Subject: Disposable 96-well V-bottom plate

Hello,

We supply screening and clinical labs that dilute, store and spin down small samples. They want a single-use 96-well V-bottom microplate that gives up its last drop to a pipette. We expect to sell 1,000,000 a year, and the factory cost must stay under €0.60 each.

Each well must hold 0.3 mL without standing at the brim. The plate has to run on existing equipment to ANSI/SLAS 1 to 4: footprint 127.76 × 85.48 mm (±0.25), height 14.35 mm, foot 2.41 mm high, wells at 9 mm pitch, A1 centred 14.38 mm from the left edge and 11.24 mm from the back, and at least 1 mm clear under the wells. Above the foot, our stackers leave room for 124.5 × 82.3 mm. Robot grippers squeeze opposite sides with 10 N. Their 90° wedges have a 1 mm nose radius, sit 27 mm either side of the centre lines, and must centre the plate. Users must see at once which corner is A1.

Samples come in water, ethanol, bleach solution or DMSO, and are frozen at −80 °C. Some labs steam the empty plates at 121 °C for 20 minutes. Full plates are spun at 1,500 g in carriers with a flat floor and a 1 mm pad under the wells.

Film or foil up to 0.3 mm thick is rolled on with 25 N and must seal every well from its neighbours. Sealed plates must stack without resting on the film, and must not shift more than 0.5 mm either way. Labs pay to burn used plates, so keep an empty one under 35 g.

Our manufacturing partner is a general plastics house: moulding presses, sheet forming, extrusion, welding, printing, machining and its own toolroom, with the usual resin, film and metal suppliers.

Regards,
Product manager, lab consumables

---

**What the spin asks of a thin tray**

Most of the outside is fixed by the standards and the robots. What remains open is the well, the sealing face, the stacking and how the tray carries load.

The centrifuge sets the largest load. I expect a plate of about 29 g; 96 wells of 0.3 mL add 28.8 g. With water at 1,500 g that is 0.0578 kg × 9.81 × 1,500 = 850 N; DMSO, a tenth denser, makes it about 890 N. The roller's 25 N and the gripper's 10 N are small beside it, but they act on the rims and side walls, which need their own support.

**One piece, one material**

A stiff frame with wells of a second plastic would stay flatter, but it needs a second shot or a joining step. At €0.60 I choose a single piece.

Polystyrene is cheap and clear but softens below 121 °C. Polycarbonate survives the steam but not DMSO. Medical polypropylene withstands both, as well as ethanol and bleach, and it repels water, which helps the last drop run down. Its price is that it is flexible, and brittle when frozen.

Forming the tray from sheet is the cheapest process to tool. But each 81 mm² cell of sheet would have to stretch over about 263 mm² of deck, wall and cone, so a 1.5 mm sheet would average under 0.5 mm, with the cones likely thinnest. It also gives no crisp sealing rim. Injection moulding puts the wall where I want it, and a million plates a year pay for the tool.

**A cone that empties and still holds 0.3 mL**

The bore is 6.8 mm at the deck with a 0.7 mm wall. That leaves 0.8 mm between neighbouring wells at 9 mm pitch, and a wider bore would thin the tool steel there.

The cone is 80° included, with an inside radius of 0.5 mm at the apex, so the last liquid lies on the pipette's axis. A 60° cone would gather it more sharply, but in the same height the well would hold only about 0.32 mL to the brim. At 80° the cone holds 43 mm³, the tapered bore 278 and the mouth 29, which makes 0.35 mL. A 0.3 mL fill stands about 1.3 mm below the rim.

**Getting 850 N to the pad**

The 1 mm deck cannot span the carrier. Taken as a strip 124 mm long over 80 mm, it sees 850 × 80 / 8 = 8,500 N·mm on a section modulus of 20.7 mm³, or about 410 MPa. Polypropylene yields near 30 MPa. Doubling the deck only divides the stress by four. The load must go straight down to the pad.

The cone tips could bear on it, but that puts point loads on the well bottoms, which must not leak. Instead, thin webs run under the deck along the 6 inner rows and 10 inner columns and pass beneath all the cones but the four at the corners, as one flat grid. The grid stands 1.2 mm above the bench and the tips 1.33 mm, so the grid lands first, after 0.2 mm of sag onto the pad. The webs are 0.5 mm thick at the root and 0.3 mm at the foot, giving about 376 mm² of bearing. I rate the plate at 2,000 g for margin: with water, 1,134 N / 376 mm² = 3.0 MPa, if the grid takes everything.

**Sealing on rings, not on the deck**

Film on a flat deck would spread the roller's force over the whole top, and a leak could creep from well to well. Each well therefore gets its own rim, 0.75 mm high with a land of 0.49 mm. The 96 lands total about 1,140 mm², roughly a fifth of a flat deck's area, so the same force presses about five times harder. A gap of 0.7 mm separates neighbouring rims above their root fillets. The mouth narrows from 7.3 mm to the bore and leads the pipette tip in.

**Stacking clear of the film**

The next plate must stand on something below the film. It stands on the deck, at 13.6 mm, on the feet of its notch walls. Its grid then hangs 13.6 + 1.2 − 14.35 = 0.45 mm above the lower rims, which clears a 0.3 mm film.

Low rails along the two long edges locate it. They are 0.55 mm high, so they stay 0.2 mm below the sealing plane, and they fit in a recess inside the foot above. Each rail line has a 7 mm gap at every notch. The sloping notch walls of the upper plate enter these gaps with 0.3 mm of play, both along and across.

**Skirt, notches and the A1 corner**

The skirt steps in 1.8 mm from the foot. At its base it measures 124.16 × 81.88 mm, inside the stacker's room. Skirt and foot are 1.2 mm thick.

Eight 90° notches, about 1.6 mm deep in the skirt, receive the gripper's wedges. They end on top of the foot: cut through it, they would leave eight gaps of 7 mm in an edge that ANSI/SLAS 1 wants unbroken. Their inner walls still run down behind that edge to carry the stack, and a small pocket under each notch's floor keeps the foot from being solid there. Their root radius is smaller than the wedge's nose, so the wedge seats on the flanks and centres the plate. Behind each notch a rib 9 mm deep forks to the two nearest wells, so the squeeze goes into the deck and well field rather than bending the skirt alone. Two more ribs stand at the middles of the long sides.

Three corners of the skirt are cut by 7 mm; the square one marks A1. The foot keeps all four corners for the nests.

**What the mould asks**

At about 20 s a shot, a million plates take some 5,600 press hours, which one cavity can supply on shifts. To keep the tool simple, everything draws straight up or down from a flat parting at the foot, with no slides. Draft is 1° on wells and skirt and 0.5° on ribs and webs. Webs and ribs are at most three quarters of the wall that they stand on, to limit sink marks.

A hot-runner gate sits in the middle of the deck, where 4.0 mm of flat deck lies diagonally between the rims' root fillets. It leaves no runner to trim and stays off the rims. The plate shrinks onto the 96 bore pins, so sprung push-off pins of 3 mm, in the same kind of gap, keep it on the core as the mould opens.

Shrinkage of 1.6% is 2.0 mm over the length. A drift of 0.2 percentage points would use up the ±0.25 mm, so cooling and packing must be steady.

**From press to box**

Nothing is bought but resin and packaging. The plate is moulded, pushed off the bore pins, ejected and cooled flat. After a day or more of shrinkage, samples are gauged and leak-tested. Plates are then stacked with their square corners in line and bagged.

**Check against the brief**

- Well volume: met, 0.35 mL to the brim.
- Footprint, height, foot, pitch and A1 position: sizes met as drawn; moulded tolerance to be tested. ANSI/SLAS 1 also asks for an unbroken footprint: met as drawn, since the gripper's notches end on top of the foot and its edge runs on all round. Running in existing nests is to be tested.
- Clearance under the wells: met as drawn, 1.2 mm at the grid. A bow of 0.2 mm would use up the margin, so flatness is to be tested.
- Stacker room: met, 124.16 × 81.88 mm in 124.5 × 82.3 mm, and still met if moulded 0.25 mm over.
- Gripper: wedge fit met as drawn, but only for wedges that close higher than 2.41 mm. The brief doesn't give their height, and lower ones would strike the foot and not centre the plate, so this is to be checked on the robots before the tool is cut. Stiffness at 10 N to be tested.
- A1 visible: met by the square corner. A plate turned end for end still stacks and still enters a nest, so only the eye catches that mistake.
- Chemicals and 121 °C: met by the material; flatness after steaming to be tested.
- −80 °C: to be tested. Frozen plates must not be dropped.
- 1,500 g on the pad: to be tested. The mean bearing stress is low, but I estimate a peak in the low twenties of MPa at the webs' ends at 2,000 g. Carriers without the pad, or with ledges alone, are outside the rating. The four corner wells have no web beneath them; whether their tips, 0.33 mm above the pad, sag onto it must be worked out before the tool is cut.
- Sealing at 25 N: to be tested, since the deck gives slightly under the roller.
- Stacking: met as drawn, with 0.3 mm of play and 0.45 mm over the rims. That leaves only 0.15 mm above a 0.3 mm film, so the flatness of moulded plates is to be tested. The film must also be no larger than about 118 × 75 mm, or the notch feet of the plate above stand on its edges. The brief doesn't give the film's size, so this stays open until the buyer confirms it; a larger film would have to be trimmed or the feet redrawn.
- Mass: met, 29 g against a limit of 35 g.
- Cost under €0.60: not costed. Resin, press time, the tool's share, checks and packing must be added up before release. One material, one shot, no slides, no runner waste and thin webs instead of a thick deck serve it.

design.py (build123d, millimetres) builds the pieces and their assembly, and ends with product, the parts list, where each made piece names the folder of its shop programs. Its other words: order: each copy with the way it comes from, and how far; carries: the load of its use; yearly: how many are made in a year; spec: the ratings, loads, sizes and flows of such a product.

FILE: design.py
from functools import cache
from math import cos, radians, sin, tan

from build123d import *


# Base: SBS plate (ANSI/SLAS 1, 2 and 3, short flange)
LENGTH, WIDTH, HEIGHT = 127.76, 85.48, 14.35
FLANGE_H = 2.41
FLANGE_R = 2.5
WALL = 1.2  # skirt and flange; the flange is hollow underneath
DECK_T = 1
CLEAR = 1.2  # under the well field; ANSI/SLAS 2 asks for 1 or more
DRAFT = 1
EDGE_R = 0.3

# Skirt: SBS top, with three corners cut; the square one marks A1
LEDGE = 1.8
SKIRT_R = 1.2
CORNER_CUT = 7

# 90 degree notches for a gripper's wedges, two a side; they end on top of the flange
NOTCH_AT = 27
NOTCH_DEPTH = 3.5
NOTCH_R = 0.7
NOTCH_BLEND = 3  # rounds each flank into the skirt

# Wells: wells 96 (ANSI/SLAS 4); 0.35 mL to the brim, 0.3 open or under film, 0.25 under a cap mat
COLUMNS, ROWS, PITCH = 12, 8, 9
WELL_X, WELL_Y = (COLUMNS - 1) * PITCH / 2, (ROWS - 1) * PITCH / 2  # outer wells
BORE = 6.8  # at the deck
WELL_WALL = 0.7
WELL_DEPTH = 12.6  # to the cone's sharp point
CONE = 80  # included angle
APEX_R = 0.5
ROOT_R = 0.2  # where wells and rims meet the deck

# Sealing rims: the highest faces, so that film and foil bear on them alone
RIM_D = 8.3
RIM_H = 0.75
MOUTH = 7.3  # narrows to the bore over the rim's height, and leads tips and mat plugs in
DECK_Z = HEIGHT - RIM_H

# Stacking: the next plate stands on the deck by the walls of its eight notches.
# The rails only locate it: four of those walls key into their gaps, with 0.3 of play each way.
RAIL_L, RAIL_W, RAIL_H = 107.5, 0.8, 0.55
RAIL_GAP = 7
RAIL_R = 0.2  # leads the next plate in

# Ribs under the deck, behind each notch and the middle of each long side
RIB_T, RIB_H = 0.75, 9
RIB_DRAFT = 0.5
FORK = 38  # each rib forks toward the axes of two outer wells, at this angle to their line
FORK_L = PITCH / 2 / cos(radians(FORK))
RIB_END = FORK_L * sin(radians(FORK))

# Webs along the inner rows and columns; they pass under the cones as one flat grid
WEB_T = 0.5
WEB_PAST = 1.5  # beyond the axes of the outer wells

SIDES = (-1, 1)
NOTCHES = [(i * NOTCH_AT, j * WIDTH / 2) for i in SIDES for j in SIDES]
NOTCHES += [(i * LENGTH / 2, j * NOTCH_AT) for i in SIDES for j in SIDES]
RIBS = [Location((i * NOTCH_AT, j * (WELL_Y + RIB_END)), 90 * j) for i in (-1, 0, 1) for j in SIDES]
RIBS += [Location((i * (WELL_X + RIB_END), j * NOTCH_AT), 90 - 90 * i) for i in SIDES for j in SIDES]
SLOPE = tan(radians(DRAFT))
DOWN = Plane.XY.rotated((180, 0, 0))
CEILING = DOWN.offset(DECK_T - DECK_Z)


def frame(inset, top):
    """Flange and skirt as one notched block up to top, with its faces set in by inset."""
    side = 2 * (NOTCH_DEPTH * sin(radians(45)) + HEIGHT * SLOPE + inset)
    with BuildPart() as notches:
        with BuildSketch(DOWN.offset(-HEIGHT)) as vees:
            with Locations(NOTCHES):
                Rectangle(side, side, rotation=45)
            roots = [v for v in vees.vertices() if abs(v.X) < LENGTH / 2 - LEDGE and abs(v.Y) < WIDTH / 2 - LEDGE]
            fillet(roots, NOTCH_R + inset)
        extrude(amount=HEIGHT, taper=DRAFT)
    with BuildPart() as flange:
        with BuildSketch():
            RectangleRounded(LENGTH - 2 * inset, WIDTH - 2 * inset, FLANGE_R - inset)
        extrude(amount=FLANGE_H - inset, taper=DRAFT)
        fillet(flange.faces().sort_by(Axis.Z)[-1].edges(), EDGE_R)
        if inset:  # only inside: the flange's edge runs on, and the notch walls reach down behind it
            add(notches.part, mode=Mode.SUBTRACT)
    with BuildPart() as block:
        with BuildSketch(Plane.XY.offset(FLANGE_H - inset)) as skirt:
            Rectangle(LENGTH - 2 * LEDGE, WIDTH - 2 * LEDGE)
            chamfer([v for v in skirt.vertices() if v.X > 0 or v.Y < 0], CORNER_CUT)
            if inset:
                offset(amount=-inset)
            fillet(skirt.vertices(), SKIRT_R)
        extrude(amount=top - FLANGE_H + inset, taper=DRAFT)
        add(notches.part, mode=Mode.SUBTRACT)
        fillet(block.edges(Select.NEW).filter_by(Plane.XY, reverse=True), NOTCH_BLEND - inset)
        fillet(block.faces().sort_by(Axis.Z)[-1].edges(), EDGE_R)
        add(flange.part)
    return block.part


def well(wall):
    """A well's inside from the deck down to the V, grown by wall."""
    r = BORE / 2 + wall
    tip = HEIGHT - WELL_DEPTH - wall / sin(radians(CONE / 2))
    flare = tan(radians(CONE / 2))
    rise = (r - (DECK_Z - tip) * SLOPE) / (flare - SLOPE)
    with BuildPart() as body:
        with BuildSketch(Plane.XZ) as section:
            with BuildLine():
                Polyline((0, tip), (rise * flare, tip + rise), (r, DECK_Z), (0, DECK_Z))
                mirror(about=Plane.YZ)
            make_face()
            fillet(section.vertices().sort_by(Axis.Y)[0], APEX_R + wall)
            split(bisect_by=Plane.YZ)
        revolve(axis=Axis.Z)
    return body.part


@cache
def underside():
    """The open room under the deck, round the wells and ribs."""
    room, cup = frame(WALL, DECK_Z - DECK_T), well(WELL_WALL)
    web_h = DECK_Z - DECK_T - CLEAR
    with BuildPart() as hollow:
        add(room)
        # Wells, blended into the deck
        with GridLocations(PITCH, PITCH, COLUMNS, ROWS):
            add(cup, mode=Mode.SUBTRACT)
        fillet(hollow.faces().sort_by(Axis.Z)[-1].inner_wires().edges(), ROOT_R)
        # Webs along the rows
        with BuildSketch(CEILING):
            with GridLocations(PITCH, PITCH, 1, ROWS - 2):
                Rectangle(2 * (WELL_X + WEB_PAST), WEB_T)
        extrude(amount=web_h, taper=RIB_DRAFT, mode=Mode.SUBTRACT)
        # Webs along the columns
        with BuildSketch(CEILING):
            with GridLocations(PITCH, PITCH, COLUMNS - 2, 1):
                Rectangle(WEB_T, 2 * (WELL_Y + WEB_PAST))
        extrude(amount=web_h, taper=RIB_DRAFT, mode=Mode.SUBTRACT)
        # Forked ribs from the skirt to the outer wells
        with BuildSketch(CEILING):
            with Locations(RIBS):
                Rectangle(LENGTH / 2 - WELL_X, RIB_T, align=(Align.MIN, Align.CENTER))
                for i in SIDES:
                    Rectangle(FORK_L - WEB_T, WEB_T, i * (90 + FORK), align=(Align.MIN, Align.CENTER))
        extrude(amount=RIB_H, taper=RIB_DRAFT, mode=Mode.SUBTRACT)
        # Pockets under the notches' floors, so that the flange isn't solid there
        vee = 2 * NOTCH_DEPTH * sin(radians(45))
        with BuildSketch():
            with Locations(NOTCHES):
                Rectangle(vee, vee, rotation=45)
            Rectangle(LENGTH - 2 * WALL, WIDTH - 2 * WALL, mode=Mode.INTERSECT)
        extrude(amount=FLANGE_H - WALL, taper=DRAFT)
    return hollow.part


@cache
def topside():
    """The plate with its rails, rims and bores, still solid underneath."""
    block, bore = frame(0, DECK_Z), well(0)
    rail_z = DECK_Z - EDGE_R
    rail_y = WIDTH / 2 - LEDGE - (rail_z - FLANGE_H) * SLOPE - RAIL_W / 2
    with BuildPart() as plate:
        add(block)
        # Rails, flush with the skirt; the back one runs on into the square corner
        with BuildSketch(Plane.XY.offset(rail_z)):
            with Locations((0, -rail_y)):
                Rectangle(RAIL_L, RAIL_W)
            with Locations((-CORNER_CUT / 2, rail_y)):
                Rectangle(RAIL_L + CORNER_CUT, RAIL_W)
            with Locations(NOTCHES):
                Rectangle(RAIL_GAP, RAIL_GAP, mode=Mode.SUBTRACT)
        extrude(amount=EDGE_R + RAIL_H, taper=DRAFT)
        fillet(plate.edges().group_by(Axis.Z)[-1], RAIL_R)
        # Rims, blended into the deck
        with BuildSketch(Plane.XY.offset(DECK_Z)):
            with GridLocations(PITCH, PITCH, COLUMNS, ROWS):
                Circle(RIM_D / 2)
        extrude(amount=RIM_H, taper=DRAFT)
        fillet(plate.edges(Select.LAST).group_by(Axis.Z)[0], ROOT_R)
        # Wells and their mouths
        with GridLocations(PITCH, PITCH, COLUMNS, ROWS):
            add(bore, mode=Mode.SUBTRACT)
            with Locations((0, 0, DECK_Z + RIM_H / 2)):
                Cone(BORE / 2, MOUTH / 2, RIM_H, mode=Mode.SUBTRACT)
    return plate.part


def make_plate():
    solid, hollow = topside(), underside()
    with BuildPart() as plate:
        add(solid)
        add(hollow, mode=Mode.SUBTRACT)
    return plate.part


if __name__ == "__main__":
    plate = make_plate()
    assembly = Compound(children=[
        Location((0, 0, 0)) * plate,  # Plate-1
    ])

SKIRT_GRIP = [0, LEDGE - WIDTH / 2, (FLANGE_H + DECK_Z) / 2]
WELL_H1 = [-WELL_X, -WELL_Y, HEIGHT]
EMPTY_N, FULL_N = 0.28, 0.57  # its weight

product = {
    "name": "96-well V-bottom polypropylene microplate, 0.3 mL",
    "yearly": 1000000,
    "pieces": {"Plate": {"folder": "plate", "material": "PP medical", "finish": "translucent white plastic"}},
    "order": [{"put": ["Plate-1"]}],
    "carries": [{"on": ["Plate-1"], "newtons": 30}],  # a film roller or a cap mat
    "spec": {
        "size": [LENGTH, WIDTH, HEIGHT],
        "grams": 29,
        "mates": [["Plate-1", face] for face in ("SBS plate", "SBS top", "wells 96", "pitch 9")],
        "wetted": ["Plate-1"],
        "meets": ["water", "ethanol", "bleach", "DMSO", "autoclave"],
        "range_c": [-80, 121],
        "rcf": 2000,
        "acts": [
            {"act": "lift", "mate": "SBS plate", "grip": "Plate-1", "at": SKIRT_GRIP,
             "by": ["weight"], "curve": [[0, EMPTY_N], [20, EMPTY_N]], "source": "worked"},
            {"act": "plate in nest", "mate": "SBS nest", "grip": "Plate-1", "at": SKIRT_GRIP,
             "by": ["weight"], "curve": [[0, -EMPTY_N], [FLANGE_H, -EMPTY_N]], "source": "worked"},
            {"act": "pipette into a well", "mate": "tip 200", "hold": "Plate-1", "at": WELL_H1,
             "by": ["liquid"], "curve": [[0, 0], [WELL_DEPTH - 1, 0]], "source": "worked"},
            {"act": "press film on", "mate": "adhesive sealing film", "hold": "Plate-1", "at": WELL_H1,
             "by": ["adhesive", "stiffness of the deck"], "curve": [[0, 0], [0.1, 20]], "source": "usual, 10 to 30 N"},
            {"act": "plate grip", "mate": "robot gripper", "grip": "Plate-1", "at": SKIRT_GRIP,
             "by": ["stiffness of the skirt"], "curve": [[0, 0], [0.15, 10]], "source": "usual, 5 to 15 N"},
            {"act": "load a centrifuge carrier", "mate": "SBS nest with a 1 mm pad under the wells",
             "grip": "Plate-1", "at": SKIRT_GRIP,
             "by": ["weight"], "curve": [[0, -FULL_N], [HEIGHT, -FULL_N]], "source": "worked"},
            {"act": "seal peel", "mate": "adhesive sealing film", "hold": "Plate-1", "at": WELL_H1,
             "by": ["adhesive"], "curve": [[0, 0], [10, 6], [100, 6], [110, 0]], "source": "usual, 5 to 15 N"},
            {"act": "stack", "mate": "SBS plate", "grip": "Plate-1", "at": SKIRT_GRIP,
             "by": ["weight"], "curve": [[0, -EMPTY_N], [RAIL_H, -EMPTY_N]], "source": "worked"},
        ],
    },
}
